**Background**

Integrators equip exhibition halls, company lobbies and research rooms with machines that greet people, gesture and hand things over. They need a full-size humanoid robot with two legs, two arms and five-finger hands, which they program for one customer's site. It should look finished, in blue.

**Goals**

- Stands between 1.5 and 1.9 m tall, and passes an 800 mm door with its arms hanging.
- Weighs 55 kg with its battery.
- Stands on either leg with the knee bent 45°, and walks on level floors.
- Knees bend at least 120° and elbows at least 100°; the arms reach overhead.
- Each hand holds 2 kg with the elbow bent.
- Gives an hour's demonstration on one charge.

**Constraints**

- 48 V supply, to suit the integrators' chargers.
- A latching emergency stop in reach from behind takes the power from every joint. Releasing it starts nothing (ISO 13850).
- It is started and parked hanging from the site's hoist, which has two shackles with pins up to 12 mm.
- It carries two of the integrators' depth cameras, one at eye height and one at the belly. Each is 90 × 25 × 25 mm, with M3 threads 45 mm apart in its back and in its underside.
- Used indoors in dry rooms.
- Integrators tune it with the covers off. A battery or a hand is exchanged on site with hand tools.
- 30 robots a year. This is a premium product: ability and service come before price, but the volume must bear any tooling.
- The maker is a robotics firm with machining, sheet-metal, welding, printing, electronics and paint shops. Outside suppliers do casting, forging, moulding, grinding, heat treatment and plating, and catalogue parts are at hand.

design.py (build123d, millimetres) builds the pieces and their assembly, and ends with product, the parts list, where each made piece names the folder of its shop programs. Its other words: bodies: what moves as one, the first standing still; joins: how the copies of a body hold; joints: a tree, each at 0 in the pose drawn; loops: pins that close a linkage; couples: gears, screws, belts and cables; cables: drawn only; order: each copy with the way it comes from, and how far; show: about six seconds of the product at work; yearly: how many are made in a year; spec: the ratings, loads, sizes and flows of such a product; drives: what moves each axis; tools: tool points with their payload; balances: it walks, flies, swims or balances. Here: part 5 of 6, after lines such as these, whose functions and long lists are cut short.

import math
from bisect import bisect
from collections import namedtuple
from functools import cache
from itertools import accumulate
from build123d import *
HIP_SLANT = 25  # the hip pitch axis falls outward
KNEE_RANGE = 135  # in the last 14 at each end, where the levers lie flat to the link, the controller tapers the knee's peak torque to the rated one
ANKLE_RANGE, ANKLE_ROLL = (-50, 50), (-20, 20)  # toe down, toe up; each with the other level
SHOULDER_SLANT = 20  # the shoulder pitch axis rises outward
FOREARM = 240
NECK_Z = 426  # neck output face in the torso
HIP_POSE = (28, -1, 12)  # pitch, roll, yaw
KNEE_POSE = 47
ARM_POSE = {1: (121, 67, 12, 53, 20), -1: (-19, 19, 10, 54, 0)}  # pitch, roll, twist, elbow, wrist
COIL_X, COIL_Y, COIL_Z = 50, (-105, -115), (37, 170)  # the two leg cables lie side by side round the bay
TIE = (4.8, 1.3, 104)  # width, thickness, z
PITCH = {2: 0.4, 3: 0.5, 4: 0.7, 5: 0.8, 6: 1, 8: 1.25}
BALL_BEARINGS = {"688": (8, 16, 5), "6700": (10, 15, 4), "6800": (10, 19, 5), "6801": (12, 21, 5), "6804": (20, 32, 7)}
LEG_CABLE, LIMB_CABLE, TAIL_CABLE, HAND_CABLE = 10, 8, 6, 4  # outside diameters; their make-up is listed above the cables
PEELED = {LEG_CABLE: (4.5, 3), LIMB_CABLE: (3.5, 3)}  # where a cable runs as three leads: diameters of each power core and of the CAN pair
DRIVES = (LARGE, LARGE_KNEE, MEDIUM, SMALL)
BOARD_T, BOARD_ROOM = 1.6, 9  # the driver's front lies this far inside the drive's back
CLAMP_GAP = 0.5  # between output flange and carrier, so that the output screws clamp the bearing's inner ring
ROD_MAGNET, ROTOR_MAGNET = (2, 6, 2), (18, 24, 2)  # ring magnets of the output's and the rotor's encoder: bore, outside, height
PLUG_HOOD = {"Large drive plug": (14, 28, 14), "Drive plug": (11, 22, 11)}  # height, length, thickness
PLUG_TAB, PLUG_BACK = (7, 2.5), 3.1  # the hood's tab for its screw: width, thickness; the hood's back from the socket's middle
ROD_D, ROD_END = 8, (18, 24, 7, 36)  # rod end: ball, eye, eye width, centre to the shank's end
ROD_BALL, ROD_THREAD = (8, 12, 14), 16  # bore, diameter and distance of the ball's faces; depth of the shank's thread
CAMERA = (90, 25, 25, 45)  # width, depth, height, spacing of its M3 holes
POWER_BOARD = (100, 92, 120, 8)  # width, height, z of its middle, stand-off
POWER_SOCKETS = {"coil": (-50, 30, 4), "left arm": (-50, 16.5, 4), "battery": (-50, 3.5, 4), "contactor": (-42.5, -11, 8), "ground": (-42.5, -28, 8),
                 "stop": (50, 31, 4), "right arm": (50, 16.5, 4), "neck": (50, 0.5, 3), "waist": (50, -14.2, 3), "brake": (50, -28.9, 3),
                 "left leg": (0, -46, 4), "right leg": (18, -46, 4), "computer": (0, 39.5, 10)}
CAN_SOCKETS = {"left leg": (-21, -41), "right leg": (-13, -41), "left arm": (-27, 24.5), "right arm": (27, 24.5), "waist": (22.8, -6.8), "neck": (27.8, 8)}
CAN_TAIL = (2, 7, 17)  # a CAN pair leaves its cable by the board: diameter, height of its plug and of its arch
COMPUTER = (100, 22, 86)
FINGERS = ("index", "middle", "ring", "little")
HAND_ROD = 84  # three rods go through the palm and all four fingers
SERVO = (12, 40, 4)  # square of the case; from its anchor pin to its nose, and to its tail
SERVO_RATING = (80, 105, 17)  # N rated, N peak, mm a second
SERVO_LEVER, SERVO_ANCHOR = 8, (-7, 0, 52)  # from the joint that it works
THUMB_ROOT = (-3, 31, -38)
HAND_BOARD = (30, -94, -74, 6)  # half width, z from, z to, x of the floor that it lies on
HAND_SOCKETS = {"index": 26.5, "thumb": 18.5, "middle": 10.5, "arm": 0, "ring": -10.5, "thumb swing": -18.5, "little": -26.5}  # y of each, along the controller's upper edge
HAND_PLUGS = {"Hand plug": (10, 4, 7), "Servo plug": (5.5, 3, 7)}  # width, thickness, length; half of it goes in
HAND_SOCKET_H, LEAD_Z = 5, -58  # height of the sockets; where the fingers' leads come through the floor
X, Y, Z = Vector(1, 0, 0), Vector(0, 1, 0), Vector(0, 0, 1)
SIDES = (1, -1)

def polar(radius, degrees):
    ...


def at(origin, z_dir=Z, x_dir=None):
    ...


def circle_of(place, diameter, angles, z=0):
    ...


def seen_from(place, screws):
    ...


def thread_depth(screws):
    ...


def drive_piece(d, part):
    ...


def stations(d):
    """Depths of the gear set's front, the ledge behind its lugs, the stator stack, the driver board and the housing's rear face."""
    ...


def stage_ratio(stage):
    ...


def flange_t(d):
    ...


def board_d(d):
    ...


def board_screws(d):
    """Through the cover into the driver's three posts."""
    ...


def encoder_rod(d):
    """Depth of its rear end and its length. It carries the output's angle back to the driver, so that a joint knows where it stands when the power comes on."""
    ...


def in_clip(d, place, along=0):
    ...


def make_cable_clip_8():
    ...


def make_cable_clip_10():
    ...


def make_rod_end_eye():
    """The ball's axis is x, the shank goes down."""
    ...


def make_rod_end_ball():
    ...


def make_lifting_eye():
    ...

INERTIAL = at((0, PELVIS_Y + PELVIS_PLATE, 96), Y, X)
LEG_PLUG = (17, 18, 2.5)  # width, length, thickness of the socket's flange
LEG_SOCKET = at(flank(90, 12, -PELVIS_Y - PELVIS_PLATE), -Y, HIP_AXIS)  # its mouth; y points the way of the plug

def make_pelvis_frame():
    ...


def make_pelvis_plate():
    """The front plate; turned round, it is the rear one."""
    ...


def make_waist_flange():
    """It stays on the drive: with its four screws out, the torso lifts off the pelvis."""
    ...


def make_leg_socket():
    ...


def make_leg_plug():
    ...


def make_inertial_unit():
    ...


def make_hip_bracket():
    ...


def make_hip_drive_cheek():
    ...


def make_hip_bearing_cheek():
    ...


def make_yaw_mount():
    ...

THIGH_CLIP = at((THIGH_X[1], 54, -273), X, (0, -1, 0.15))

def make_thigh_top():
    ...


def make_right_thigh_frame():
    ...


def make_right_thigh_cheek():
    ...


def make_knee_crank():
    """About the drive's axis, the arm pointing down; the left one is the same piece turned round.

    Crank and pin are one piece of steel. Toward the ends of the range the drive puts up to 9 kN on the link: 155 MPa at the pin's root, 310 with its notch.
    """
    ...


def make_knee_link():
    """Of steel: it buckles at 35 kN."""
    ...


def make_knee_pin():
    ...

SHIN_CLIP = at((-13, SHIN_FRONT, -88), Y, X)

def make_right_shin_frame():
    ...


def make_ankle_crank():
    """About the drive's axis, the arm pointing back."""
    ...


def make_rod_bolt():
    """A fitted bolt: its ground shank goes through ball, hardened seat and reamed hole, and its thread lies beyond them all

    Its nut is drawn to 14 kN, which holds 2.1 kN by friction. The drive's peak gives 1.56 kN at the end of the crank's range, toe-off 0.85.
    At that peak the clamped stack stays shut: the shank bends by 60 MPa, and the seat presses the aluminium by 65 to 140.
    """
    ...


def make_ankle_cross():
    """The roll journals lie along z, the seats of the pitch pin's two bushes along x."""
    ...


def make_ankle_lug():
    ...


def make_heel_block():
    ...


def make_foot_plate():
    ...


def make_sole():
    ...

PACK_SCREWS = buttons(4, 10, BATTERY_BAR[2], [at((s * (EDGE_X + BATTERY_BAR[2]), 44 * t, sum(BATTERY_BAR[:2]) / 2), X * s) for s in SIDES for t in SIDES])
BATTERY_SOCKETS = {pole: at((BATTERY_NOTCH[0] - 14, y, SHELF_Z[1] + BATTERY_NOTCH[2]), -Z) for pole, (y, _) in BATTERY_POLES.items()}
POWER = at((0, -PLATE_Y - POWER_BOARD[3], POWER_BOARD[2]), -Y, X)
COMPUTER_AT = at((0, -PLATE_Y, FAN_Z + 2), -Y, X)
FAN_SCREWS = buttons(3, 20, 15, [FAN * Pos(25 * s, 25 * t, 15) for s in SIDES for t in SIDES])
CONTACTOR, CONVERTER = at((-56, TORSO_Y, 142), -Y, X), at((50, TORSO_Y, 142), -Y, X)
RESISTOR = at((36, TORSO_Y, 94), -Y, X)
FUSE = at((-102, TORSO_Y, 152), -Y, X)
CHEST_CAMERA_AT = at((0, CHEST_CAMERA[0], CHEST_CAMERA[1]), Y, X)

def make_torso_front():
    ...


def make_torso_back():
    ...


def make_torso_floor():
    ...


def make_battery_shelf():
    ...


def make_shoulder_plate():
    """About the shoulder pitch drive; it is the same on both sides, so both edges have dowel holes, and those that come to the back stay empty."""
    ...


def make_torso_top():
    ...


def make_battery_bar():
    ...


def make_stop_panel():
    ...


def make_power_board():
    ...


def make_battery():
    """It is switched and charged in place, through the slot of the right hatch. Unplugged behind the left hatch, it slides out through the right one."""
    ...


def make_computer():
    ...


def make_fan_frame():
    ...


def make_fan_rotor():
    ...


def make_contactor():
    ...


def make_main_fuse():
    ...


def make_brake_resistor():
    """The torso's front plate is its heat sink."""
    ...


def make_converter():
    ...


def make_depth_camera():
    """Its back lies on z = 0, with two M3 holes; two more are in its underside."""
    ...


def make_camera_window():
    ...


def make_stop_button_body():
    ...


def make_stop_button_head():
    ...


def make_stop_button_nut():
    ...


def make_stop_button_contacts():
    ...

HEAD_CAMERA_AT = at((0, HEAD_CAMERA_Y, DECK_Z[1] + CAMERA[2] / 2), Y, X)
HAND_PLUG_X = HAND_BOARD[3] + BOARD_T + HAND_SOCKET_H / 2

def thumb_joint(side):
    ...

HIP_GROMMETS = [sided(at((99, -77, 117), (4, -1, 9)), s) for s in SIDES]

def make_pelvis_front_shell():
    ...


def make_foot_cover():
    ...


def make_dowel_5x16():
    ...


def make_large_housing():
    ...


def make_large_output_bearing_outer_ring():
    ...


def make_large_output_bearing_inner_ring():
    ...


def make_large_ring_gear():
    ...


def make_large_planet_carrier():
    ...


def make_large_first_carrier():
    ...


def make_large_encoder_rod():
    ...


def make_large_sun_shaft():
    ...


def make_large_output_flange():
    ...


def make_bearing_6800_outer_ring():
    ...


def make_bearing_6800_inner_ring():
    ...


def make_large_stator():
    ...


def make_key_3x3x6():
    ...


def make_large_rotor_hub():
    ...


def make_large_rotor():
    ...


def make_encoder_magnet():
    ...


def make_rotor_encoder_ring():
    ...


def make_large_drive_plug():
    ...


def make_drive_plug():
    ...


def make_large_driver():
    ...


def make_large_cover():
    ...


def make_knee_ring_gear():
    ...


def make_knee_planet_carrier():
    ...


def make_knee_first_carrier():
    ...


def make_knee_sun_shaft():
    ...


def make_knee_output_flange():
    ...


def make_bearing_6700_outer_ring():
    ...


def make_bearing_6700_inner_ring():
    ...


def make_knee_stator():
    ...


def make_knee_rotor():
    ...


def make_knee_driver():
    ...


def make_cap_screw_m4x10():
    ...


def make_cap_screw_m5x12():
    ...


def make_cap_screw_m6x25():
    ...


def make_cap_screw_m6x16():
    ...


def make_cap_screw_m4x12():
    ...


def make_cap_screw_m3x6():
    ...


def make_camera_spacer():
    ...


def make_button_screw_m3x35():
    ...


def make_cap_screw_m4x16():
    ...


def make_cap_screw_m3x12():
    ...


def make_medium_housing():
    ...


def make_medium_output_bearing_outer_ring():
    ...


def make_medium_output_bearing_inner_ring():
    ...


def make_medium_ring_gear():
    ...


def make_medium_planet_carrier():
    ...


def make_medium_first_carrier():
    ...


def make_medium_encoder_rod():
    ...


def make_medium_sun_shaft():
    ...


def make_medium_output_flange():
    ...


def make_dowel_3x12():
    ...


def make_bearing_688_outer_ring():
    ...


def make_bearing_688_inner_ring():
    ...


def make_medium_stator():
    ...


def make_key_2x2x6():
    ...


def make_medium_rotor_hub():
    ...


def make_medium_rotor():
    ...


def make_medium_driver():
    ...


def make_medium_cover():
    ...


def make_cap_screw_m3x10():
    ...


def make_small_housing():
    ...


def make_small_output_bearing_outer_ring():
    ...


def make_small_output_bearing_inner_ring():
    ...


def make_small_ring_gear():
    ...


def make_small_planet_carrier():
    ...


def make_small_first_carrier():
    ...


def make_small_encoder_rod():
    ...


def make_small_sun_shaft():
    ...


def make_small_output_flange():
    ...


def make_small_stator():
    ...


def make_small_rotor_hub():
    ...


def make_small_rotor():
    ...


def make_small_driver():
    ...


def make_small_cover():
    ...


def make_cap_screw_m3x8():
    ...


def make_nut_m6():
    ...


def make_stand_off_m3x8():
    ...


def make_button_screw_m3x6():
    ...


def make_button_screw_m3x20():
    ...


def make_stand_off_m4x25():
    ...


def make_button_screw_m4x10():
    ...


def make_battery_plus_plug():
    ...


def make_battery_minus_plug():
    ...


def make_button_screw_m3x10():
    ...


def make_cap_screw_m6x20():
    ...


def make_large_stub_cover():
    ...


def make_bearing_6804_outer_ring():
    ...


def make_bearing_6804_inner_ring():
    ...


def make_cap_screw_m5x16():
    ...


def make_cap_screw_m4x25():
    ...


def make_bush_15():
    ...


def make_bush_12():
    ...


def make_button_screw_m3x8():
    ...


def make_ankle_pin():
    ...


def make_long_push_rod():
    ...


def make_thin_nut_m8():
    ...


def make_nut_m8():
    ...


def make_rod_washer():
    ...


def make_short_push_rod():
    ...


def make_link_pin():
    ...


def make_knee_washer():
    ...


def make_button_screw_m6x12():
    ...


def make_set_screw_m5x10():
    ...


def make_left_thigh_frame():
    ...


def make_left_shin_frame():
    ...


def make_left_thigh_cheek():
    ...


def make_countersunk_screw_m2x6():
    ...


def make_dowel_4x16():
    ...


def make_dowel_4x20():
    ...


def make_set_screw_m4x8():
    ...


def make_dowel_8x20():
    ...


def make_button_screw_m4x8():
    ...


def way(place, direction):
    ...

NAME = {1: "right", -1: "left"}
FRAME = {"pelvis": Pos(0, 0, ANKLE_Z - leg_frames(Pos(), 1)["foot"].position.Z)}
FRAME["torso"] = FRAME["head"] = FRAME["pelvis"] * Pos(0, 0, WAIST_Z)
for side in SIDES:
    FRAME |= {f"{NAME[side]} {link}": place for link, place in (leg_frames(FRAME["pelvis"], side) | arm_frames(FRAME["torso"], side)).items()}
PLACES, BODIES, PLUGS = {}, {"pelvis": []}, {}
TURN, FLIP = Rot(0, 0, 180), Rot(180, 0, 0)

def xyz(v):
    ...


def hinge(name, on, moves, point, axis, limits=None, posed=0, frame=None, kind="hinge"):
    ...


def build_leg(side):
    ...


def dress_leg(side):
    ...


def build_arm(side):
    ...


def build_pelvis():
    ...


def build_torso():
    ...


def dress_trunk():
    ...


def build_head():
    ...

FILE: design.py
def set_axes():
    hinge("waist", "pelvis", "torso", (0, 0, 0), Z, (-90, 90))
    hinge("neck", "torso", "head", (0, 0, NECK_Z), Z, (-60, 60))
    for side in SIDES:
        n, centre, arm = NAME[side] + " ", (0, 0, 0), ARM_POSE[side]
        ankle = (FRAME[n + "shin"].inverse() * FRAME[n + "foot"]).orientation
        for joint, on, moves, axis, limits, posed in (
            ("hip pitch", "pelvis", n + "hip", way(Rot(0, side * HIP_SLANT, 0), X), (-90, 90), HIP_POSE[0]),
            ("hip roll", n + "hip", n + "hip fork", -Y * side, (-20, 45), HIP_POSE[1]),
            ("hip yaw", n + "hip fork", n + "thigh", Z * side, (-45, 45), HIP_POSE[2]),
            ("knee", n + "thigh", n + "shin", -X, (0, KNEE_RANGE), KNEE_POSE),
            ("ankle pitch", n + "shin", n + "ankle cross", X, ANKLE_RANGE, ankle.X),
            ("ankle roll", n + "ankle cross", n + "foot", Y, ANKLE_ROLL, ankle.Y),
            ("shoulder pitch", "torso", n + "shoulder", way(Rot(0, -side * SHOULDER_SLANT, 0), X), (-90, 180), arm[0]),
            ("shoulder roll", n + "shoulder", n + "shoulder fork", -Y * side, (-10, 150), arm[1]),
            ("arm twist", n + "shoulder fork", n + "upper arm", Z * side, (-90, 90), arm[2]),
            ("elbow", n + "upper arm", n + "elbow fork", X, (0, 120), arm[3]),
            ("wrist", n + "elbow fork", n + "forearm", Z * side, (-90, 90), arm[4]),
        ):
            hinge(n + joint, on, moves, centre, axis, limits, posed)


set_axes()
build_pelvis()
build_torso()
for side in SIDES:
    build_leg(side)
dress_trunk()
for side in SIDES:
    build_arm(side)
build_head()
for side in SIDES:
    dress_leg(side)


# ================================================================ cables
# Rails
#   48 V, always on    battery (13S, 15 Ah, 80 A, 200 A for 5 s) -> 5 A -> converter, and the power board's supervisor and stop loop (2 A) and precharge (3 A)
#   48 V, drives       battery -> 100 A -> contactor -> power board, in 10 mm2 -> each leg 50 A, each arm 30 A, waist 15 A, neck 10 A; brake chopper -> 20 A -> brake resistor (17.1 A)
#   12 V 10 A          converter -> computer -> fan; the computer's 5 V 3 A feeds both cameras and the inertial unit through their leads
#   7.4 V 6 A          hand controller -> six finger servos
# The power board's fuses are 58 V blades that break 1000 A. If the brake resistor's circuit is open, or its chopper sticks, the supervisor drops the contactor.
# Each motor and its thermistor plug into the driver of their own drive by five pins; the two encoders are read on the driver. At peak torque and full speed a large drive takes 20 A from the bus, a medium one 13 and a small one 11.
# The knee's driver gives its motor 40 A and limits what it takes from the bus to the same 20 A: the peak torque holds up to 185 degrees a second, and 150 N m at full speed.
# One silicone cable, two power cores and a CAN pair, loops from plug to plug:
#   leg, 10 across, 4 mm2     hip pitch, leg socket and plug, hip roll, hip yaw; then 8 across, 2.5 mm2, to the knee and both ankle drives (42 A at their peak). All six at their peak are 102 A, which fuse, cable and sockets bear for 5 s
#   arm, 8 across, 2.5 mm2    shoulder pitch, shoulder roll, arm twist, elbow. All at their peak are 62 A, borne for 1 s
#                             then 6 across, 1.5 mm2, to the wrist (12 A), and 4 across, 0.5 mm2, to the keyed plug under the hand's back (1 A). In a short circuit the 30 A fuse melts at a quarter of what the thinnest bears
#   waist, neck and brake     one cable each, 6 across, 1.5 mm2; waist and neck are on the fifth bus
# Its thin-wall cores are 3.7, 2.9, 2.2 and 1.3 across and its jacket 1.2, 1, 0.7 and 0.6 thick; the CAN pair lies in the gaps.
# Across the hip roll and the shoulder roll there is no room for the loop that so thick a cable needs. There the same two cores and the CAN pair run as three fine-stranded silicone leads, each free to bend by itself.
# The computer keeps the sum of all drives under 200 A. At the board each cable's CAN pair goes to a small socket beside the power socket.
# Each CAN bus is terminated at its two ends: a leg's in the computer and the lower ankle drive, an arm's in the computer and the hand controller, the fifth in the waist and neck drives.
# All other terminators are switched off. A driver's switch is set on the bench, before the cover goes on.
# The stop button's first contact cuts the contactor's coil and the precharge, and so every drive. Its second tells the computer, which stays on and orders all torque off.
# Twisting it free starts nothing: the board waits for a new order from the computer. The battery's own button, in the right hatch's slot, cuts everything.
# The drives have no brakes: the robot is started and parked on a hoist, by its two eyes.
CABLES = []
RED, BLACK_LEAD = "red rubber", "black rubber"


def lay(d, finish, through):
    CABLES.append({"d": d, "finish": finish, "through": [[link, [round(c, 2) for c in p], xyz(t)] for link, p, t in through]})


def leads(d):
    (core, pair), gap = PEELED[d], 0.1
    apart, rise = (core + gap) / 2, math.sqrt(((core + pair) / 2 + gap) ** 2 - ((core + gap) / 2) ** 2)
    return [(core, -apart, -rise / 4), (core, apart, -rise / 4), (pair, 0, 3 * rise / 4)]


def cable(d, *runs, side=1, widest=4, finish=BLACK_LEAD, peeled=False):
    """Each run is a link and corners on it, as on the right side. Corners are rounded as far as their legs allow, up to 'widest' diameters. A peeled cable is three leads in a triangle."""
    links = [link if link in FRAME else f"{NAME[side]} {link}" for link, *corners in runs for _ in corners]
    points = [(FRAME[link] * Pos(side * x, y, z)).position for link, (x, y, z) in zip(links, (tuple(c) for run in runs for c in run[1:]))]
    legs = [b - a for a, b in zip(points, points[1:])]
    ways = [leg.normalized() for leg in legs]
    turns = [0, *(math.tan(math.radians(a.get_angle(b)) / 2) for a, b in zip(ways, ways[1:])), 0]
    through = [(links[0], points[0], ways[0])]
    for k in range(1, len(legs)):
        radius = min(widest * d, *(legs[i].length / (turns[i] + turns[i + 1]) for i in (k - 1, k)))
        middle = points[k] + (ways[k] - ways[k - 1]).normalized() * (radius * (math.hypot(1, turns[k]) - 1))
        bend = [(points[k] - ways[k - 1] * (radius * turns[k]), ways[k - 1]), (middle, (ways[k - 1] + ways[k]).normalized()), (points[k] + ways[k] * (radius * turns[k]), ways[k])]
        through += [(links[k], p, t) for p, t in (bend if turns[k] > 0.5 else bend[::2]) if min((p - through[-1][1]).length, (p - points[-1]).length) > 1]
    through.append((links[-1], points[-1], ways[-1]))
    if not peeled:
        return lay(d, finish, through)
    across = list(accumulate((t for _, _, t in through[1:]), lambda last, t: (last - t * last.dot(t)).normalized(), initial=ways[0].cross(ways[1]).normalized()))
    for size, u, v in leads(d):
        lay(size, finish, [(link, p + n * u + n.cross(t) * v, t) for (link, p, t), n in zip(through, across)])


def hood(joint, face, out=0, sign=0):
    """A point on the hood of a plug, or so far out from it: on its top, its back, or the end of that sign. Top and back have an entry to each side. A limb's joint means the right one."""
    _, place, name = PLUGS[joint if joint in PLUGS else "right " + joint]
    height, length, thickness = PLUG_HOOD[name]
    middle = thickness / 2 - PLUG_BACK
    return (place * Pos({"top": (height + out, sign * length / 4, middle), "back": (height / 2, sign * length / 4, -PLUG_BACK - out), "end": (height / 2, sign * (length / 2 + out), middle)}[face])).position


def leaving(joint, face, sign, out):
    """The start of a cable at a hood, and its first corner."""
    return hood(joint, face, 0, sign), hood(joint, face, out, sign)


def arriving(joint, face, sign, out):
    return leaving(joint, face, sign, out)[::-1]


def clipped(d, place, before, after):
    """The corners on both sides of a clip."""
    return in_clip(d, place, before), in_clip(d, place, after)


def socket(name, out=0):
    """A point by a socket or stud of the power board: outward from those at its edge, rearward from the computer's."""
    x, y, height = POWER_SOCKETS[name]
    way_out = Z if name == "computer" else -Y if y == -POWER_BOARD[1] / 2 else X * math.copysign(1, x)
    return (POWER * Pos(Vector(x, y, BOARD_T + height) + way_out * out)).position


def about_y(radius, degrees, y):
    x, z = polar(radius, degrees)
    return x, y, z


def wire_trunk():
    t, top, foot = "torso", COMPUTER_AT.position.Z + COMPUTER[2] / 2, COMPUTER_AT.position.Z - COMPUTER[2] / 2
    on = lambda place, *point: (place * Pos(*point)).position
    plus, minus = (on(place, 0, 0, 20) for place in BATTERY_SOCKETS.values())
    inward = lambda name, out, y: (socket(name), corner := socket(name, out), (corner.X, y, corner.Z))  # sideways out of the bay, then forward through the back plate
    cable(6, (t, plus, (plus.X, plus.Y, 165), on(FUSE, 0, 13, 22)), finish=RED)
    cable(6, (t, on(FUSE, 0, -10, 22), on(FUSE, 0, -10, 74), on(CONTACTOR, -9, 0, 74), on(CONTACTOR, -9, 0, 54)), finish=RED)
    cable(6, (t, *inward("contactor", 30, -48), (-47, -14, 142), on(CONTACTOR, 9, 0, 54)), finish=RED)
    cable(6, (t, *inward("ground", 34, -50), (minus.X, -30, 152), (minus.X, minus.Y, 180), minus))
    cable(3, (t, *inward("battery", 34, 24), on(FUSE, 5, 0, 40), on(FUSE, 5, 0, 22)), finish=RED)
    cable(3, (t, *inward("coil", 18, -50), (-56, -10, 174), (-56, 36, 174), on(CONTACTOR, 0, 20, 26)))
    cable(3, (t, on(FUSE, 10, 14, 12), on(CONVERTER, -33, 24, 12)), finish=RED)
    cable(3, (t, socket("ground") - Y * 5, (-68, -91, 85), (-68, 30, 85), (0, 46, 126), on(CONVERTER, -33, -16, 16)))
    cable(4, (t, on(CONVERTER, -33, 0, 16), (-10, 46, 142), (-10, 0, 169), (-10, -80, 169), (-10, -80, foot)))
    cable(TAIL_CABLE, (t, *inward("brake", 32, 16), on(RESISTOR, 59, 0, 8), on(RESISTOR, 33, 0, 8)))  # its second core goes on along the resistor
    cable(6, (t, (0, -90, 200), (0, -136, 200), (0, -136, socket("computer").Z), socket("computer")))  # the five CAN pairs, and the lines of the stop and the start
    pair, plug, arch = CAN_TAIL
    for name, spot in CAN_SOCKETS.items():
        parting = socket(name, 5)
        cable(pair, (t, on(POWER, *spot, BOARD_T + plug), on(POWER, *spot, BOARD_T + arch), (parting.X, on(POWER, 0, 0, BOARD_T + arch).Y, parting.Z), parting - Y * 2.5))
    cable(4, (t, socket("stop"), socket("stop", 17), (67, -78, 292), (24, -78, 294), (5, -66, 304), (5, -63, 314)))
    for z, finish in ((219, RED), (221, BLACK_LEAD)):  # fan
        cable(1.5, (t, (30, -99, z), (39, -99, z), (39, -90, z)), finish=finish)
    cable(TAIL_CABLE, (t, *inward("waist", 19, -44), *arriving("waist", "end", 1, 30)))
    cable(TAIL_CABLE, (t, socket("neck"), socket("neck", 42), (92, -92, 190), (74, -92, 270), (74, -74, 310), (23, -74, 330), (27, -77, 369), *arriving("neck", "end", 1, 21)))
    cable(3, (t, CHEST_CAMERA_AT.position + (-26, 10, CAMERA[2] / 2), (-26, 100, 310), (-26, -79, 310), (-26, -79, top)))
    wrap = [(*polar(27, a), z) for a, z in ((90, 548), (140, 536), (190, 524), (240, 512))]  # half a turn of slack round the neck post
    cable(3, ("head", HEAD_CAMERA_AT.position, (0, 55, 586.5), (0, 55, 560), *wrap), (t, (-8, -27, 490), (-8, -27, 450), (-10, -44, 430), (-14, -44, 410), (-17, -44, 306), (-17, -79, 306), (-17, -79, top)))
    # The leg cables and the inertial unit's lead are tied where their turn round the bay begins, so that all of it gives when the waist twists.
    low, high = COIL_Z
    for side, y in zip(SIDES, COIL_Y):
        name, z = NAME[side], low - 6 * side
        coil = [socket(name + " leg"), socket(name + " leg", socket(name + " leg").Z - z), (-COIL_X, y + 3 + 4 * side, z), (-COIL_X, y, TIE[2] - 10)]
        coil += [(-COIL_X, y, high), (COIL_X, y, high), (COIL_X, y - 1, 72), (7 * side, y - 5, 38)]
        cable(LEG_CABLE, (t, *coil), ("pelvis", (6 * side, -82, 117), (32 * side, -90, 73), hood(name + " hip pitch", "top", 0, -side)), widest=3.2)
    x, y = COIL_X - 4.2, sum(COIL_Y) / 2
    coil = [(10, -80, foot), (10, -80, 177), (20, -98, 166), (22, -99, 67), (-x, y, 62), (-x, y, TIE[2] + 12), (8 - x, y, high - 22), (x - 8, y, high - 22), (x - 8, y - 16, 92), (0, -126, 60), (0, -126, 24)]
    cable(3, (t, *coil), ("pelvis", (0, -93, 118), (0, -82, 68), (0, 71, 68), INERTIAL.position + (0, 7, -14)), widest=7)


def wire_leg(side):
    outlet = HIP_GROMMETS[0]
    cable(LEG_CABLE, ("pelvis", *leaving("hip pitch", "end", 1, 12), (-11, -70, 1), (74, -73, -45), *clipped(LEG_CABLE, LEG_SOCKET, -32, -LEG_PLUG[1] - 2)), side=side)
    loop = [(outlet * Pos(0, 0, -4)).position, (outlet * Pos(0, 0, 80)).position, (206, -84, 192)]
    cable(LEG_CABLE, ("pelvis", in_clip(LEG_CABLE, LEG_SOCKET, LEG_PLUG[1]), in_clip(LEG_CABLE, LEG_SOCKET, 44), *loop), ("hip", *arriving("hip roll", "top", -1, 50)), side=side, widest=5)
    cable(LEG_CABLE, ("hip", *leaving("hip roll", "end", 1, 30), about_y(88, 12, 2)), ("hip fork", (68, 24, -26), *arriving("hip yaw", "back", 1, 16)), side=side, widest=5, peeled=True)
    cable(LIMB_CABLE, ("hip fork", *leaving("hip yaw", "top", -1, 70)), ("thigh", *arriving("knee", "back", -1, 66)), side=side, widest=6)
    thigh = [*leaving("knee", "end", 1, 14), (48, 46, -179), (43, 65, -205), (43, 66, -238), *clipped(LIMB_CABLE, THIGH_CLIP, -14, 42), (-20, 59, -329), (22, 27, -375), (8, 16, -405)]
    cable(LIMB_CABLE, ("thigh", *thigh), ("shin", (-16, 33, -20), *clipped(LIMB_CABLE, SHIN_CLIP, -24, 14), (-29, 36, -122), hood("ankle pitch", "end", 0, 1)), side=side, widest=3.2)
    cable(LIMB_CABLE, ("shin", *leaving("ankle pitch", "end", -1, 13), (0, 43, -197), *arriving("ankle roll", "end", -1, 13)), side=side)

def wire_arm(side):
    start = socket(NAME[side] + " arm")
    cable(LIMB_CABLE, ("torso", (abs(start.X), start.Y, start.Z), (82, start.Y, start.Z), (82, start.Y, 290), *arriving("shoulder pitch", "top", 1, 30)), side=side)
    rise = [*leaving("shoulder pitch", "end", -1, 12), (90, -43, 380)]
    # The loop over each shoulder is 300 long from grommet to plug, so that it bends on more than 3.5 diameters through the whole pitch.
    if side > 0:
        cable(LIMB_CABLE, ("torso", *rise, (90, -43, 470), (146, -86, 470), (152, -84, 336)), ("shoulder", *arriving("shoulder roll", "end", -1, 32)), side=side)
    else:
        cable(LIMB_CABLE, ("torso", *rise, (90, -43, 510), (134, 34, 510), (118, 40, 428)), ("shoulder", *arriving("shoulder roll", "end", -1, 33)), side=side)
    if side > 0:
        drum = [about_y(108, 88, -11), about_y(106, 58, 27)], [(58, 8, -14)]
    else:
        drum = [about_y(62, 62, -20), about_y(68, 24, 6)], [(56, 12, -18)]
    cable(LIMB_CABLE, ("shoulder", *leaving("shoulder roll", "end", 1, 17.5 + 3.5 * side), *drum[0]), ("shoulder fork", *drum[1], *arriving("arm twist", "back", 1, 16)), side=side, peeled=True)
    helix = lambda radius, start: [(*polar(radius, start + 40 * k), -62 - 12 * k) for k in range(1, 5)]  # half a turn round a twist drive
    cable(LIMB_CABLE, ("shoulder fork", hood("arm twist", "end", 0, -1), *helix(38.5, 0)), ("upper arm", (-34, -5, -139), *arriving("elbow", "top", 1, 30)), side=side, widest=7)
    # The elbow's slack stands as a loop in the upper arm, which sinks by 21 from straight to shut. The cable is 281 long, and needs 240 at 120 degrees.
    slack = [*leaving("elbow", "top", -1, 23), (0, 0, -150), (-10, -33, -166), (-19, -34, -200)]
    cable(TAIL_CABLE, ("upper arm", *slack, (-31, -33, -222), (-39, -31, -257)), ("elbow fork", (-39, -30, -36), (-26, -35, -67), hood("wrist", "end", 0, 1)), side=side)
    cable(HAND_CABLE, ("elbow fork", hood("wrist", "end", 0, -1), *helix(37, -90)[:3]), ("forearm", (32, 0, -135), (25, 0, -167), (0, 0, -194), *in_hand((6, 0, 25), (6, 0, -14), (13.5, 0, -29), (13.5, 0, -48), (HAND_PLUG_X, 0, -60), (HAND_PLUG_X, 0, HAND_BOARD[2] + HAND_PLUGS["Hand plug"][2] / 2))), side=side)
    wire_hand(side)


def in_hand(*points):
    return [(x, y, z - FOREARM) for x, y, z in points]


def wire_hand(side):
    x, end, tail = HAND_PLUG_X, HAND_BOARD[2] + HAND_PLUGS["Servo plug"][2] / 2, thumb_joint(1) * Pos(SERVO_ANCHOR) * Pos(0, 0, SERVO[2])
    for apart, finish in ((-0.5, RED), (0.5, BLACK_LEAD)):
        for y in (HAND_SOCKETS[name] + apart for name in FINGERS):
            cable(0.8, ("forearm", *in_hand((3, y, LEAD_Z), (x, y, LEAD_Z), (x, y, end))), side=side, finish=finish)
        y = HAND_SOCKETS["thumb swing"] + apart
        cable(0.8, ("forearm", *in_hand((8, apart - 12, THUMB_ROOT[2] - SERVO[0] / 2), (8, apart - 12, -52), (x, y, -62), (x, y, end))), side=side, finish=finish)
        hub, y = [(tail.position.X, tail.position.Y + apart, 4.5), (4, tail.position.Y + apart, 4.5), (4, apart, 13)], HAND_SOCKETS["thumb"] + apart
        palm = in_hand((-5, 21, THUMB_ROOT[2] - apart), (-5, 7 + apart, THUMB_ROOT[2] - apart), (-5, 7 + apart, -48), (x, 7 + apart, -48), (x, y, -62), (x, y, end))
        cable(0.8, ("thumb swing", *((side * u, side * v, w) for u, v, w in hub)), ("forearm", *palm), side=side, finish=finish)


wire_trunk()
for side in SIDES:
    wire_leg(side)
    wire_arm(side)


# ================================================================ the pieces' materials, and what is bought
AL7075, AL6061, STEEL, STAINLESS, NYLON = "aluminium 7075-T6", "aluminium 6061-T6", "alloy steel 42CrMo4", "stainless steel 303", "PA12"
BRIGHT, ANODISED = "aluminium", "#141518 anodised"
BLUE, SILVER, BLACK, WHITE = "#0d4f9e paint", "#c9cdd6 paint", "#0b0b0d paint", "#e8eaf0 paint"


def made(folder, material, finish):
    return {"folder": folder, "material": material, "finish": finish}


def unit(name, material, finish, grams, threads=()):
    return {"bought": name, "material": material, "finish": finish, "grams": grams} | ({"threads": list(threads)} if threads else {})


def thread(size, place, depth, male=False, pitch=None):
    """From a place down its z axis."""
    return {"male": male, "d": size, "pitch": pitch or PITCH[size], "from": xyz(place.position), "to": xyz((place * Pos(0, 0, -depth)).position)}


def drive_units(d):
    ratio = math.prod(map(stage_ratio, d.gear))
    motor = f"frameless torque motor {d.motor[0]} x {d.motor[1]}, bore {d.motor[4]}, {d.torque} N m rated and {d.peak / ratio / 0.9:.1f} peak, {d.speed * ratio / 6:.0f} rpm at 48 V, with thermistor, potted, with contact pins"
    bearing = "crossed roller bearing {} x {} x {}, split outer ring, greased, with lip seals".format(*d.bearing)
    gears = f"two-stage planetary gear set {d.gear[0].outside}, {ratio:.3g}:1, {d.rated} N m rated and {d.peak} peak, bolted ring, hollow keyed input"
    servo = f"round servo driver {board_d(d)}, 18 to 80 V, {d.amps} A peak, CAN FD with a 120 ohm terminator on a switch, with absolute encoders for rotor and output, sockets for the motor's pins, and gap pads"
    nose, posts = flange_t(d) + CLAMP_GAP, board_screws(d)
    holes = {"planet carrier": [thread(d.out[0], p, stations(d)[0] + d.lip - nose) for p in circle_of(Pos(), *d.out[1:], -nose)], "driver": [thread(posts.size, p * Pos(0, 0, -posts.grip), thread_depth(posts)) for p in posts.places]}
    parts = (("stator", motor, "silicon steel and copper", "copper"), ("rotor", motor, "steel ring with neodymium magnets", "nickel"),
             ("output bearing outer ring", bearing, "bearing steel", "ground steel"), ("output bearing inner ring", bearing, "bearing steel", "ground steel"),
             ("ring gear", gears, "steel", "blackened steel"), ("planet carrier", gears, "steel", "steel"), ("first carrier", gears, "steel", "steel"), ("sun shaft", gears, "steel", "ground steel"), ("driver", servo, "FR4", "green plastic"))
    rod = unit(f"ground stainless shaft {ROD_MAGNET[0]} x {encoder_rod(d)[1]}, not magnetic", "stainless steel", "ground steel", round(encoder_rod(d)[1] * 0.025, 1))
    return {drive_piece(d, part): unit(name, material, finish, grams, holes.get(part, ())) for (part, name, material, finish), grams in zip(parts, d.grams)} | {drive_piece(d, "encoder rod"): rod}


def hardened_dowel(name):
    d, length = map(int, name.split()[1].split("x"))
    return unit(f"hardened dowel pin {d} m6 x {length}, steel, ISO 8734", "hardened steel, 60 HRC", "ground steel", round(d * d * length * 0.00617, 2))


STOP_BUTTON, ROD_END_NAME = "emergency stop button 22 mm, 40 mm head, twist release, 2 NC", "wide-angle female rod end M8, right-hand, bore 8, 11 kN"
FAN_NAME, SERVO_NAME, CAMERA_NAME = "axial fan with brushless motor, 60 x 60 x 15, 12 V 2 W, 28 m3/h", "micro linear servo 12 x 12, stroke 12, self-locking lead screw, force and position sensors, 7.4 V 1 A, {} N rated and {} peak, {} mm/s".format(*SERVO_RATING), "stereo depth camera 90 x 25 x 25, USB 3, 5 V"
PIECES = {
    "Pelvis frame": made("pelvis_frame", AL7075, BRIGHT),
    "Large housing": made("large_housing", AL7075, ANODISED),
    "Large output flange": made("large_output_flange", AL7075, BRIGHT),
    "Large rotor hub": made("large_rotor_hub", AL7075, BRIGHT),
    "Large cover": made("large_cover", AL6061, ANODISED),
    "Torso floor": made("torso_floor", AL6061, BRIGHT),
    "Waist flange": made("waist_flange", AL7075, BRIGHT),
    "Pelvis plate": made("pelvis_plate", AL6061, BRIGHT),
    "Torso front": made("torso_front", AL6061, BRIGHT),
    "Battery shelf": made("battery_shelf", AL6061, BRIGHT),
    "Medium housing": made("medium_housing", AL7075, ANODISED),
    "Medium output flange": made("medium_output_flange", AL7075, BRIGHT),
    "Medium rotor hub": made("medium_rotor_hub", AL7075, BRIGHT),
    "Medium cover": made("medium_cover", AL6061, ANODISED),
    "Shoulder plate": made("shoulder_plate", AL6061, BRIGHT),
    "Small housing": made("small_housing", AL7075, ANODISED),
    "Small output flange": made("small_output_flange", AL7075, BRIGHT),
    "Small rotor hub": made("small_rotor_hub", AL7075, BRIGHT),
    "Small cover": made("small_cover", AL6061, ANODISED),
    "Torso top": made("torso_top", AL6061, BRIGHT),
    "Torso back": made("torso_back", AL6061, BRIGHT),
    "Power board": made("power_board", "FR4", "green"),
    "Stop panel": made("stop_panel", AL6061, ANODISED),
    "Battery bar": made("battery_bar", AL6061, BRIGHT),
    "Hip bracket": made("hip_bracket", AL7075, BRIGHT),
    "Large stub cover": made("large_stub_cover", AL7075, ANODISED),
    "Hip drive cheek": made("hip_drive_cheek", AL7075, BRIGHT),
    "Hip bearing cheek": made("hip_bearing_cheek", AL7075, BRIGHT),
    "Yaw mount": made("yaw_mount", AL7075, BRIGHT),
    "Thigh top": made("thigh_top", AL7075, BRIGHT),
    "Right thigh frame": made("right_thigh_frame", AL7075, BRIGHT),
    "Knee crank": made("knee_crank", STEEL, "blackened steel"),
    "Right shin frame": made("right_shin_frame", AL7075, BRIGHT),
    "Ankle crank": made("ankle_crank", AL7075, BRIGHT),
    "Foot plate": made("foot_plate", AL7075, BRIGHT),
    "Foot cover": made("foot_cover", NYLON, BLUE),
    "Ankle cross": made("ankle_cross", STEEL, "blackened steel"),
    "Ankle lug": made("ankle_lug", AL7075, BRIGHT),
    "Heel block": made("heel_block", AL7075, BRIGHT),
    "Sole": made("sole", "rubber", "black rubber"),
    "Long push rod": made("long_push_rod", STAINLESS, "stainless steel"),
    "Short push rod": made("short_push_rod", STAINLESS, "stainless steel"),
    "Knee link": made("knee_link", STEEL, "blackened steel"),
    "Right thigh cheek": made("right_thigh_cheek", AL7075, BRIGHT),
    "Link pin": made("link_pin", STEEL, "blackened steel"),
    "Ankle pin": made("ankle_pin", STEEL, "blackened steel"),
    "Knee pin": made("knee_pin", STEEL, "blackened steel"),
    "Left thigh frame": made("left_thigh_frame", AL7075, BRIGHT),
    "Left shin frame": made("left_shin_frame", AL7075, BRIGHT),
    "Left thigh cheek": made("left_thigh_cheek", AL7075, BRIGHT),
    "Pelvis front shell": made("pelvis_front_shell", NYLON, BLUE),
    "Pelvis rear shell": made("pelvis_rear_shell", NYLON, BLUE),
    "Bay frame": made("bay_frame", NYLON, BLUE),
    "Bay bar": made("bay_bar", NYLON, SILVER),
    "Belly shell": made("belly_shell", NYLON, SILVER),
    "Lower back shell": made("lower_back_shell", NYLON, SILVER),
    "Chest shell": made("chest_shell", NYLON, BLUE),
    "Back shell": made("back_shell", NYLON, BLUE),
    "Fan guard": made("fan_guard", NYLON, SILVER),
    "Battery hatch": made("battery_hatch", NYLON, BLUE),
    "Neck collar": made("neck_collar", NYLON, SILVER),
    "Shoulder bracket": made("shoulder_bracket", AL6061, BRIGHT),
    "Medium stub cover": made("medium_stub_cover", AL7075, ANODISED),
    "Arm drive cheek": made("arm_drive_cheek", AL6061, BRIGHT),
    "Arm bridge": made("arm_bridge", AL6061, BRIGHT),
    "Arm bearing cheek": made("arm_bearing_cheek", AL6061, BRIGHT),
    "Upper arm link": made("upper_arm_link", AL6061, BRIGHT),
    "Right biceps shell": made("right_biceps_shell", NYLON, BLUE),
    "Right triceps shell": made("right_triceps_shell", NYLON, BLUE),
    "Forearm tube": made("forearm_tube", AL6061, BRIGHT),
    "Forearm shell": made("forearm_shell", NYLON, BLUE),
    "Right palm": made("right_palm", NYLON, WHITE),
    "Finger root": made("finger_root", NYLON, WHITE),
    "Finger link": made("finger_link", AL6061, BRIGHT),
    "Thumb tip": made("thumb_tip", NYLON, WHITE),
    "Long finger": made("long_finger", NYLON, WHITE),
    "Short finger": made("short_finger", NYLON, WHITE),
    "Right thumb": made("right_thumb", NYLON, WHITE),
    "Right palm lid": made("right_palm_lid", NYLON, WHITE),
    "Shoulder cover": made("shoulder_cover", NYLON, BLUE),
    "Right elbow cover": made("right_elbow_cover", NYLON, SILVER),
    "Left elbow cover": made("left_elbow_cover", NYLON, SILVER),
    "Left biceps shell": made("left_biceps_shell", NYLON, BLUE),
    "Left triceps shell": made("left_triceps_shell", NYLON, BLUE),
    "Left palm": made("left_palm", NYLON, WHITE),
    "Left thumb": made("left_thumb", NYLON, WHITE),
    "Left palm lid": made("left_palm_lid", NYLON, WHITE),
    "Neck post": made("neck_post", AL6061, BRIGHT),
    "Head deck": made("head_deck", AL6061, BRIGHT),
    "Head shell": made("head_shell", NYLON, BLUE),
    "Right ear": made("right_ear", NYLON, BLACK),
    "Left ear": made("left_ear", NYLON, BLACK),
    "Visor": made("visor", NYLON, BLACK),
    "Hip cover": made("hip_cover", NYLON, BLUE),
    "Right outer thigh shell": made("right_outer_thigh_shell", NYLON, BLUE),
    "Right outer knee cap": made("right_outer_knee_cap", NYLON, SILVER),
    "Right inner thigh shell": made("right_inner_thigh_shell", NYLON, BLUE),
    "Right inner knee cap": made("right_inner_knee_cap", NYLON, SILVER),
    "Shin shell": made("shin_shell", NYLON, BLUE),
    "Shin inset": made("shin_inset", NYLON, SILVER),
    "Left outer thigh shell": made("left_outer_thigh_shell", NYLON, BLUE),
    "Left outer knee cap": made("left_outer_knee_cap", NYLON, SILVER),
    "Left inner thigh shell": made("left_inner_thigh_shell", NYLON, BLUE),
    "Left inner knee cap": made("left_inner_knee_cap", NYLON, SILVER),
    "Rod bolt": made("rod_bolt", STEEL, "blackened steel"),
    "Right hand back": made("right_hand_back", NYLON, WHITE),
    "Left hand back": made("left_hand_back", NYLON, WHITE),
    "Knee output flange": made("knee_output_flange", AL7075, BRIGHT),
    **{name: entry for d in DRIVES for name, entry in drive_units(d).items()},
    **{name: {"bought": {"Cap": "ISO4762 ", "Button": "ISO7380 ", "Countersunk": "ISO10642 ", "Set": "ISO4026 "}[name.split()[0]] + name.split()[2]} for name in PLACES if " screw M" in name},
    **{name: hardened_dowel(name) for name in PLACES if name.startswith("Dowel")},
    **{name: {"bought": "BEARING " + name.split()[1]} for name in PLACES if name.startswith("Bearing") and "6700" not in name},
    **{f"Bearing 6700 {part} ring": unit("thin-section ball bearing 6700-2RS, {} x {} x {}".format(*BALL_BEARINGS["6700"]), "bearing steel", "ground steel", grams) for part, grams in (("outer", 1.2), ("inner", 0.7))},
    "Encoder magnet": unit("ring magnet 6 x 2 x 2, magnetised across, neodymium", "neodymium", "nickel", 0.4),
    "Rotor encoder ring": unit("multipole encoder ring magnet 24 x 18 x 2", "bonded ferrite", "dark grey plastic", 1.4),
    "Thin nut M8": {"bought": "ISO4035 M8"},
    "Nut M8": {"bought": "ISO4032 M8"},
    "Rod washer": unit("hardened washer for pins DIN 1440, 8 x 16 x 2", "hardened steel", "zinc steel", 2.4),
    "Nut M6": {"bought": "ISO4032 M6"},
    "Insert M3": {"bought": "INSERT M3x6"},
    "Knee washer": unit("large washer ISO 7093 M6, 18 x 1.6", "steel", "zinc steel", 3),
    "Key 2x2x6": unit("square-ended parallel key DIN6885 B 2 x 2 x 6", "steel C45", "steel", 0.19),
    "Key 3x3x6": unit("square-ended parallel key DIN6885 B 3 x 3 x 6", "steel C45", "steel", 0.42),
    "Grommet": unit("slit rubber grommet for a 20 mm hole, 20 x 15, 3 mm panel", "rubber", "black rubber", 2) | {"flexible": True},
    "Cable tie": unit("cable tie 4.8 x 160, nylon, 220 N", "PA6", "black plastic", 1.1) | {"flexible": True},
    **{f"Cable clip {d}": unit(f"nylon P-clip {d} mm, 10 wide, M4, black", "PA6", "black plastic", 0.9) | {"flexible": True} for d in (LIMB_CABLE, LEG_CABLE)},
    "Bush 15": unit("flanged composite bush 15 x 17 x 9, flange 23", "steel, bronze and PTFE", "bronze", 5),
    "Bush 12": unit("flanged composite bush 12 x 14 x 9, flange 20", "steel, bronze and PTFE", "bronze", 4),
    "Rod end eye": unit(ROD_END_NAME, "steel", "zinc steel", 24, [thread(ROD_D, Pos(0, 0, ROD_THREAD - ROD_END[3]), ROD_THREAD)]),
    "Rod end ball": unit(ROD_END_NAME, "bearing steel", "chrome", 17),
    "Lifting eye": unit("small lifting eye 28 across with M6 stud, stainless A2, 75 kg", "stainless steel", "stainless steel", 28, [thread(6, Pos(), 13, male=True)]),
    "Stand-off M3x8": unit("hexagon stand-off M3 x 8, male-female", "brass", "nickel", 2, [thread(3, Pos(), 6, male=True), thread(3, Pos(0, 0, POWER_BOARD[3]), 7)]),
    "Stand-off M4x25": unit("hexagon stand-off M4 x 25, male-female", "brass", "nickel", 9, [thread(4, Pos(), 6, male=True), thread(4, Pos(0, 0, 25), 7)]),
    "Camera spacer": unit("aluminium spacer 3.2 x 7 x 22", "aluminium", "aluminium", 2),
    **{name: unit(f"plug for power and CAN, 2 + 2 poles, keyed, 30 A, with a screw-down potting hood for two cables up to {d} mm, entries on all sides", "PA6", "black plastic", grams) for name, d, grams in (("Large drive plug", LEG_CABLE, 12), ("Drive plug", LIMB_CABLE, 7))},
    "Leg socket": unit("flanged cable socket for power and CAN, 2 + 2 poles, keyed, 60 A and 120 A peak, for 10 mm cable", "brass in PA6", "black plastic", 11),
    "Leg plug": unit("cable plug for power and CAN, 2 + 2 poles, keyed and latching, 60 A and 120 A peak, for 10 mm cable", "brass in PA6", "black plastic", 9),
    "Brake resistor": unit("aluminium-housed wirewound resistor 3.3 ohm 50 W, 1250 J in a pulse", "aluminium case", "gold anodised", 30),
    "Battery": unit("lithium-ion battery pack 13S, 48 V 15 Ah, 80 A and 200 A for 5 s, with protection board, thermistor, on and off button, charging socket and two main sockets", "cells in an aluminium case", "dark grey paint", 4300,
                    [thread(4, p * Pos(0, 0, -PACK_SCREWS.grip), 9) for p in PACK_SCREWS.places]),
    "Battery plus plug": unit("shrouded single-pole plug, 7 mm contact, 120 A", "brass in PA6", "red plastic", 7),
    "Battery minus plug": unit("shrouded single-pole plug, 6 mm contact, 100 A", "brass in PA6", "black plastic", 6),
    "Main fuse": unit("bolt-down fuse holder with two ways, 58 V, 100 A and 5 A", "PA6", "black plastic", 35),
    "Contactor": unit("sealed DC contactor 100 A, 200 A for a minute, coil 48 V 2 W", "PA6 and copper", "black plastic", 190),
    "Converter": unit("DC-DC converter 48 V to 12 V, 120 W", "potted aluminium case", "aluminium", 220),
    "Computer": unit("embedded computer 12 V 40 W with five CAN ports, each with a 120 ohm terminator on a switch, digital inputs and outputs, radio and heat sink", "aluminium case", "dark grey paint", 340, [thread(3, p * Pos(0, 0, -FAN_SCREWS.grip), 7) for p in seen_from(COMPUTER_AT, FAN_SCREWS).places]),
    "Inertial unit": unit("inertial measuring unit, 6 axes, 5 V", "aluminium case", "red paint", 25),
    "Depth camera": unit(CAMERA_NAME, "aluminium case", "aluminium", 68, [thread(3, Pos(s * CAMERA[3] / 2, 0, 0) * FLIP, 8) for s in SIDES] + [thread(3, at((s * CAMERA[3] / 2, CAMERA[2] / 2, 14), Y), 7) for s in SIDES]),
    "Camera window": unit(CAMERA_NAME, "glass", "black plastic", 4),
    "Fan frame": unit(FAN_NAME, "PBT", "black plastic", 24),
    "Fan rotor": unit(FAN_NAME, "PBT", "dark grey plastic", 17),
    "Stop button body": unit(STOP_BUTTON, "PA6", "yellow plastic", 14, [thread(22, Pos(0, 0, -0.5), 12.5, male=True, pitch=1.5)]),
    "Stop button head": unit(STOP_BUTTON, "PA6", "red plastic", 14),
    "Stop button nut": unit(STOP_BUTTON, "PA6", "grey plastic", 4, [thread(22, Pos(0, 0, -2), 6, pitch=1.5)]),
    "Stop button contacts": unit(STOP_BUTTON, "PA6", "grey plastic", 28),
    "Finger servo case": unit(SERVO_NAME, "aluminium case", "aluminium", 19),
    "Finger servo shaft": unit(SERVO_NAME, "steel", "steel", 2),
    "Knuckle rod": unit(f"ground shaft 3 x {HAND_ROD}, hardened stainless", "stainless steel 420", "ground steel", 4.7),
    "Link rod": unit(f"ground shaft 2 x {HAND_ROD}, hardened stainless", "stainless steel 420", "ground steel", 2.1),
    "Hand controller": unit("servo controller for six servos, CAN with a 120 ohm terminator, 48 V to 7.4 V 6 A, with seven sockets", "FR4", "green plastic", 13),
    "Hand plug": unit("crimp plug for power and CAN, 4 poles at 2 mm, keyed and latching, 100 V 3 A", "brass in PA6", "white plastic", 0.4),
    "Servo plug": unit("crimp plug, 3 poles at 1.25 mm, keyed and latching, 1.5 A", "brass in PA6", "white plastic", 0.15),
}


def move(seconds, **angles):
    return {"move": {name.replace("_", " "): angle for name, angle in angles.items()}, "seconds": seconds}


def fist(side, angle):
    return {f"{side}_{finger}": angle for finger in FINGERS}


SHOW = [
    move(0.6, right_elbow=-30, right_wrist=25, neck=25),
    move(0.6, right_elbow=30, right_wrist=-20, right_arm_twist=-15, neck=-30, waist=-20),
    move(0.6, right_elbow=-25, right_arm_twist=10, neck=0, waist=15, left_shoulder_pitch=55, left_elbow=25, left_wrist=-50, left_arm_twist=-20, left_thumb_swing=-30, left_thumb=-40, **fist("left", -20)),
    move(0.9, right_elbow=10, right_wrist=0, right_arm_twist=0, right_shoulder_pitch=-135, right_shoulder_roll=-45, waist=0, left_shoulder_roll=8, left_thumb_swing=32, left_thumb=15, **fist("left", 60)),
    move(0.8, left_hip_pitch=32, left_hip_roll=-3, left_hip_yaw=13, left_knee=42, left_ankle_pitch=-12, left_ankle_roll=-8, left_shoulder_pitch=-10, left_elbow=0, left_wrist=0, left_arm_twist=0, right_shoulder_pitch=-90),
    move(0.7, left_hip_pitch=0, left_hip_roll=0, left_hip_yaw=0, left_knee=0, left_ankle_pitch=0, left_ankle_roll=0, left_shoulder_pitch=20, right_shoulder_pitch=-120, left_thumb_swing=0, left_thumb=0, **fist("left", 0)),
    move(0.8, right_hip_pitch=32, right_hip_roll=4, right_hip_yaw=13, right_knee=42, right_ankle_pitch=-12, right_ankle_roll=8, left_shoulder_pitch=50, right_shoulder_pitch=-145, right_thumb_swing=22, right_thumb=25, **fist("right", 60)),
    move(1.0, right_hip_pitch=0, right_hip_roll=0, right_hip_yaw=0, right_knee=0, right_ankle_pitch=0, right_ankle_roll=0, left_shoulder_pitch=0, left_shoulder_roll=0, right_shoulder_pitch=0, right_shoulder_roll=0, right_elbow=0, right_thumb_swing=0, right_thumb=0, **fist("right", 0)),
]


def copies(piece, shape):
    return [place * shape for place in PLACES[piece]]


if __name__ == "__main__":
    assembly = Compound(children=[
        *copies("Pelvis frame", make_pelvis_frame()),  # Pelvis frame
        *copies("Dowel 5x16", make_dowel_5x16()),  # Dowel 5x16
        *copies("Large housing", make_large_housing()),  # Large housing
        *copies("Large output bearing outer ring", make_large_output_bearing_outer_ring()),  # Large output bearing outer ring
        *copies("Large output bearing inner ring", make_large_output_bearing_inner_ring()),  # Large output bearing inner ring
        *copies("Large ring gear", make_large_ring_gear()),  # Large ring gear
        *copies("Large planet carrier", make_large_planet_carrier()),  # Large planet carrier
        *copies("Large first carrier", make_large_first_carrier()),  # Large first carrier
        *copies("Large sun shaft", make_large_sun_shaft()),  # Large sun shaft
        *copies("Cap screw M4x12", make_cap_screw_m4x12()),  # Cap screw M4x12
        *copies("Large output flange", make_large_output_flange()),  # Large output flange
        *copies("Bearing 6800 outer ring", make_bearing_6800_outer_ring()),  # Bearing 6800 outer ring
        *copies("Bearing 6800 inner ring", make_bearing_6800_inner_ring()),  # Bearing 6800 inner ring
        *copies("Large stator", make_large_stator()),  # Large stator
        *copies("Key 3x3x6", make_key_3x3x6()),  # Key 3x3x6
        *copies("Large rotor hub", make_large_rotor_hub()),  # Large rotor hub
        *copies("Large rotor", make_large_rotor()),  # Large rotor
        *copies("Rotor encoder ring", make_rotor_encoder_ring()),  # Rotor encoder ring
        *copies("Large encoder rod", make_large_encoder_rod()),  # Large encoder rod
        *copies("Encoder magnet", make_encoder_magnet()),  # Encoder magnet
        *copies("Large cover", make_large_cover()),  # Large cover
        *copies("Large driver", make_large_driver()),  # Large driver
        *copies("Countersunk screw M2x6", make_countersunk_screw_m2x6()),  # Countersunk screw M2x6
        *copies("Cap screw M4x10", make_cap_screw_m4x10()),  # Cap screw M4x10
        *copies("Torso floor", make_torso_floor()),  # Torso floor
        *copies("Dowel 3x12", make_dowel_3x12()),  # Dowel 3x12
        *copies("Cap screw M5x12", make_cap_screw_m5x12()),  # Cap screw M5x12
        *copies("Waist flange", make_waist_flange()),  # Waist flange
        *copies("Cap screw M6x25", make_cap_screw_m6x25()),  # Cap screw M6x25
        *copies("Cap screw M6x16", make_cap_screw_m6x16()),  # Cap screw M6x16
        *copies("Pelvis plate", make_pelvis_plate()),  # Pelvis plate
        *copies("Inertial unit", make_inertial_unit()),  # Inertial unit
        *copies("Cap screw M3x6", make_cap_screw_m3x6()),  # Cap screw M3x6
        *copies("Large drive plug", make_large_drive_plug()),  # Large drive plug
        *copies("Button screw M3x10", make_button_screw_m3x10()),  # Button screw M3x10
        *copies("Leg socket", make_leg_socket()),  # Leg socket
        *copies("Button screw M3x6", make_button_screw_m3x6()),  # Button screw M3x6
        *copies("Leg plug", make_leg_plug()),  # Leg plug
        *copies("Cable clip 8", make_cable_clip_8()),  # Cable clip 8
        *copies("Button screw M4x8", make_button_screw_m4x8()),  # Button screw M4x8
        *copies("Torso front", make_torso_front()),  # Torso front
        *copies("Contactor", make_contactor()),  # Contactor
        *copies("Converter", make_converter()),  # Converter
        *copies("Main fuse", make_main_fuse()),  # Main fuse
        *copies("Brake resistor", make_brake_resistor()),  # Brake resistor
        *copies("Button screw M3x8", make_button_screw_m3x8()),  # Button screw M3x8
        *copies("Camera spacer", make_camera_spacer()),  # Camera spacer
        *copies("Depth camera", make_depth_camera()),  # Depth camera
        *copies("Camera window", make_camera_window()),  # Camera window
        *copies("Button screw M3x35", make_button_screw_m3x35()),  # Button screw M3x35
        *copies("Cap screw M4x16", make_cap_screw_m4x16()),  # Cap screw M4x16
        *copies("Battery shelf", make_battery_shelf()),  # Battery shelf
        *copies("Cap screw M3x12", make_cap_screw_m3x12()),  # Cap screw M3x12
        *copies("Medium housing", make_medium_housing()),  # Medium housing
        *copies("Medium output bearing outer ring", make_medium_output_bearing_outer_ring()),  # Medium output bearing outer ring
        *copies("Medium output bearing inner ring", make_medium_output_bearing_inner_ring()),  # Medium output bearing inner ring
        *copies("Medium ring gear", make_medium_ring_gear()),  # Medium ring gear
        *copies("Medium planet carrier", make_medium_planet_carrier()),  # Medium planet carrier
        *copies("Medium first carrier", make_medium_first_carrier()),  # Medium first carrier
        *copies("Medium sun shaft", make_medium_sun_shaft()),  # Medium sun shaft
        *copies("Cap screw M3x8", make_cap_screw_m3x8()),  # Cap screw M3x8
        *copies("Medium output flange", make_medium_output_flange()),  # Medium output flange
        *copies("Bearing 688 outer ring", make_bearing_688_outer_ring()),  # Bearing 688 outer ring
        *copies("Bearing 688 inner ring", make_bearing_688_inner_ring()),  # Bearing 688 inner ring
        *copies("Medium stator", make_medium_stator()),  # Medium stator

        *copies("Key 2x2x6", make_key_2x2x6()),  # Key 2x2x6
        *copies("Medium rotor hub", make_medium_rotor_hub()),  # Medium rotor hub
        *copies("Medium rotor", make_medium_rotor()),  # Medium rotor
        *copies("Medium encoder rod", make_medium_encoder_rod()),  # Medium encoder rod
        *copies("Medium cover", make_medium_cover()),  # Medium cover
        *copies("Medium driver", make_medium_driver()),  # Medium driver
        *copies("Cap screw M3x10", make_cap_screw_m3x10()),  # Cap screw M3x10
        *copies("Shoulder plate", make_shoulder_plate()),  # Shoulder plate
        *copies("Small housing", make_small_housing()),  # Small housing
        *copies("Small output bearing outer ring", make_small_output_bearing_outer_ring()),  # Small output bearing outer ring
        *copies("Small output bearing inner ring", make_small_output_bearing_inner_ring()),  # Small output bearing inner ring
        *copies("Small ring gear", make_small_ring_gear()),  # Small ring gear
        *copies("Small planet carrier", make_small_planet_carrier()),  # Small planet carrier
        *copies("Small first carrier", make_small_first_carrier()),  # Small first carrier
        *copies("Small sun shaft", make_small_sun_shaft()),  # Small sun shaft
        *copies("Small output flange", make_small_output_flange()),  # Small output flange
        *copies("Dowel 4x16", make_dowel_4x16()),  # Dowel 4x16
        *copies("Small stator", make_small_stator()),  # Small stator
        *copies("Small rotor hub", make_small_rotor_hub()),  # Small rotor hub
        *copies("Small rotor", make_small_rotor()),  # Small rotor
        *copies("Small encoder rod", make_small_encoder_rod()),  # Small encoder rod
        *copies("Small cover", make_small_cover()),  # Small cover
        *copies("Small driver", make_small_driver()),  # Small driver
        *copies("Torso top", make_torso_top()),  # Torso top
        *copies("Lifting eye", make_lifting_eye()),  # Lifting eye
        *copies("Nut M6", make_nut_m6()),  # Nut M6
        *copies("Drive plug", make_drive_plug()),  # Drive plug
        *copies("Torso back", make_torso_back()),  # Torso back
        *copies("Stand-off M3x8", make_stand_off_m3x8()),  # Stand-off M3x8
        *copies("Power board", make_power_board()),  # Power board
        *copies("Computer", make_computer()),  # Computer
        *copies("Fan frame", make_fan_frame()),  # Fan frame
        *copies("Fan rotor", make_fan_rotor()),  # Fan rotor
        *copies("Button screw M3x20", make_button_screw_m3x20()),  # Button screw M3x20
        *copies("Stand-off M4x25", make_stand_off_m4x25()),  # Stand-off M4x25
        *copies("Stop panel", make_stop_panel()),  # Stop panel
        *copies("Stop button body", make_stop_button_body()),  # Stop button body
        *copies("Stop button head", make_stop_button_head()),  # Stop button head
        *copies("Stop button nut", make_stop_button_nut()),  # Stop button nut
        *copies("Stop button contacts", make_stop_button_contacts()),  # Stop button contacts
        *copies("Button screw M4x10", make_button_screw_m4x10()),  # Button screw M4x10
        *copies("Battery", make_battery()),  # Battery
        *copies("Battery plus plug", make_battery_plus_plug()),  # Battery plus plug
        *copies("Battery minus plug", make_battery_minus_plug()),  # Battery minus plug
        *copies("Battery bar", make_battery_bar()),  # Battery bar
        *copies("Hip bracket", make_hip_bracket()),  # Hip bracket
        *copies("Cap screw M6x20", make_cap_screw_m6x20()),  # Cap screw M6x20
        *copies("Large stub cover", make_large_stub_cover()),  # Large stub cover
        *copies("Hip drive cheek", make_hip_drive_cheek()),  # Hip drive cheek
        *copies("Hip bearing cheek", make_hip_bearing_cheek()),  # Hip bearing cheek
        *copies("Bearing 6804 outer ring", make_bearing_6804_outer_ring()),  # Bearing 6804 outer ring
        *copies("Bearing 6804 inner ring", make_bearing_6804_inner_ring()),  # Bearing 6804 inner ring
        *copies("Yaw mount", make_yaw_mount()),  # Yaw mount
        *copies("Cap screw M5x16", make_cap_screw_m5x16()),  # Cap screw M5x16
        *copies("Dowel 4x20", make_dowel_4x20()),  # Dowel 4x20
        *copies("Cap screw M4x25", make_cap_screw_m4x25()),  # Cap screw M4x25
        *copies("Thigh top", make_thigh_top()),  # Thigh top
        *copies("Right thigh frame", make_right_thigh_frame()),  # Right thigh frame
        *copies("Bush 15", make_bush_15()),  # Bush 15
        *copies("Dowel 8x20", make_dowel_8x20()),  # Dowel 8x20
        *copies("Knee output flange", make_knee_output_flange()),  # Knee output flange
        *copies("Knee ring gear", make_knee_ring_gear()),  # Knee ring gear
        *copies("Knee planet carrier", make_knee_planet_carrier()),  # Knee planet carrier
        *copies("Knee first carrier", make_knee_first_carrier()),  # Knee first carrier
        *copies("Knee sun shaft", make_knee_sun_shaft()),  # Knee sun shaft
        *copies("Bearing 6700 outer ring", make_bearing_6700_outer_ring()),  # Bearing 6700 outer ring
        *copies("Bearing 6700 inner ring", make_bearing_6700_inner_ring()),  # Bearing 6700 inner ring
        *copies("Knee stator", make_knee_stator()),  # Knee stator
        *copies("Knee rotor", make_knee_rotor()),  # Knee rotor
        *copies("Knee driver", make_knee_driver()),  # Knee driver
        *copies("Knee crank", make_knee_crank()),  # Knee crank
        *copies("Right shin frame", make_right_shin_frame()),  # Right shin frame
        *copies("Ankle crank", make_ankle_crank()),  # Ankle crank
        *copies("Foot plate", make_foot_plate()),  # Foot plate
        *copies("Foot cover", make_foot_cover()),  # Foot cover
        *copies("Ankle cross", make_ankle_cross()),  # Ankle cross
        *copies("Bush 12", make_bush_12()),  # Bush 12
        *copies("Ankle lug", make_ankle_lug()),  # Ankle lug
        *copies("Heel block", make_heel_block()),  # Heel block
        *copies("Sole", make_sole()),  # Sole
        *copies("Ankle pin", make_ankle_pin()),  # Ankle pin
        *copies("Set screw M4x8", make_set_screw_m4x8()),  # Set screw M4x8
        *copies("Long push rod", make_long_push_rod()),  # Long push rod
        *copies("Thin nut M8", make_thin_nut_m8()),  # Thin nut M8
        *copies("Rod end eye", make_rod_end_eye()),  # Rod end eye
        *copies("Rod end ball", make_rod_end_ball()),  # Rod end ball
        *copies("Rod washer", make_rod_washer()),  # Rod washer
        *copies("Rod bolt", make_rod_bolt()),  # Rod bolt
        *copies("Nut M8", make_nut_m8()),  # Nut M8
        *copies("Short push rod", make_short_push_rod()),  # Short push rod
        *copies("Knee link", make_knee_link()),  # Knee link
        *copies("Link pin", make_link_pin()),  # Link pin
        *copies("Knee washer", make_knee_washer()),  # Knee washer
        *copies("Button screw M6x12", make_button_screw_m6x12()),  # Button screw M6x12
        *copies("Right thigh cheek", make_right_thigh_cheek()),  # Right thigh cheek
        *copies("Knee pin", make_knee_pin()),  # Knee pin
        *copies("Set screw M5x10", make_set_screw_m5x10()),  # Set screw M5x10
        *copies("Cable clip 10", make_cable_clip_10()),  # Cable clip 10
        *copies("Left thigh frame", make_left_thigh_frame()),  # Left thigh frame
        *copies("Left shin frame", make_left_shin_frame()),  # Left shin frame
        *copies("Left thigh cheek", make_left_thigh_cheek()),  # Left thigh cheek
        *copies("Pelvis front shell", make_pelvis_front_shell()),  # Pelvis front shell
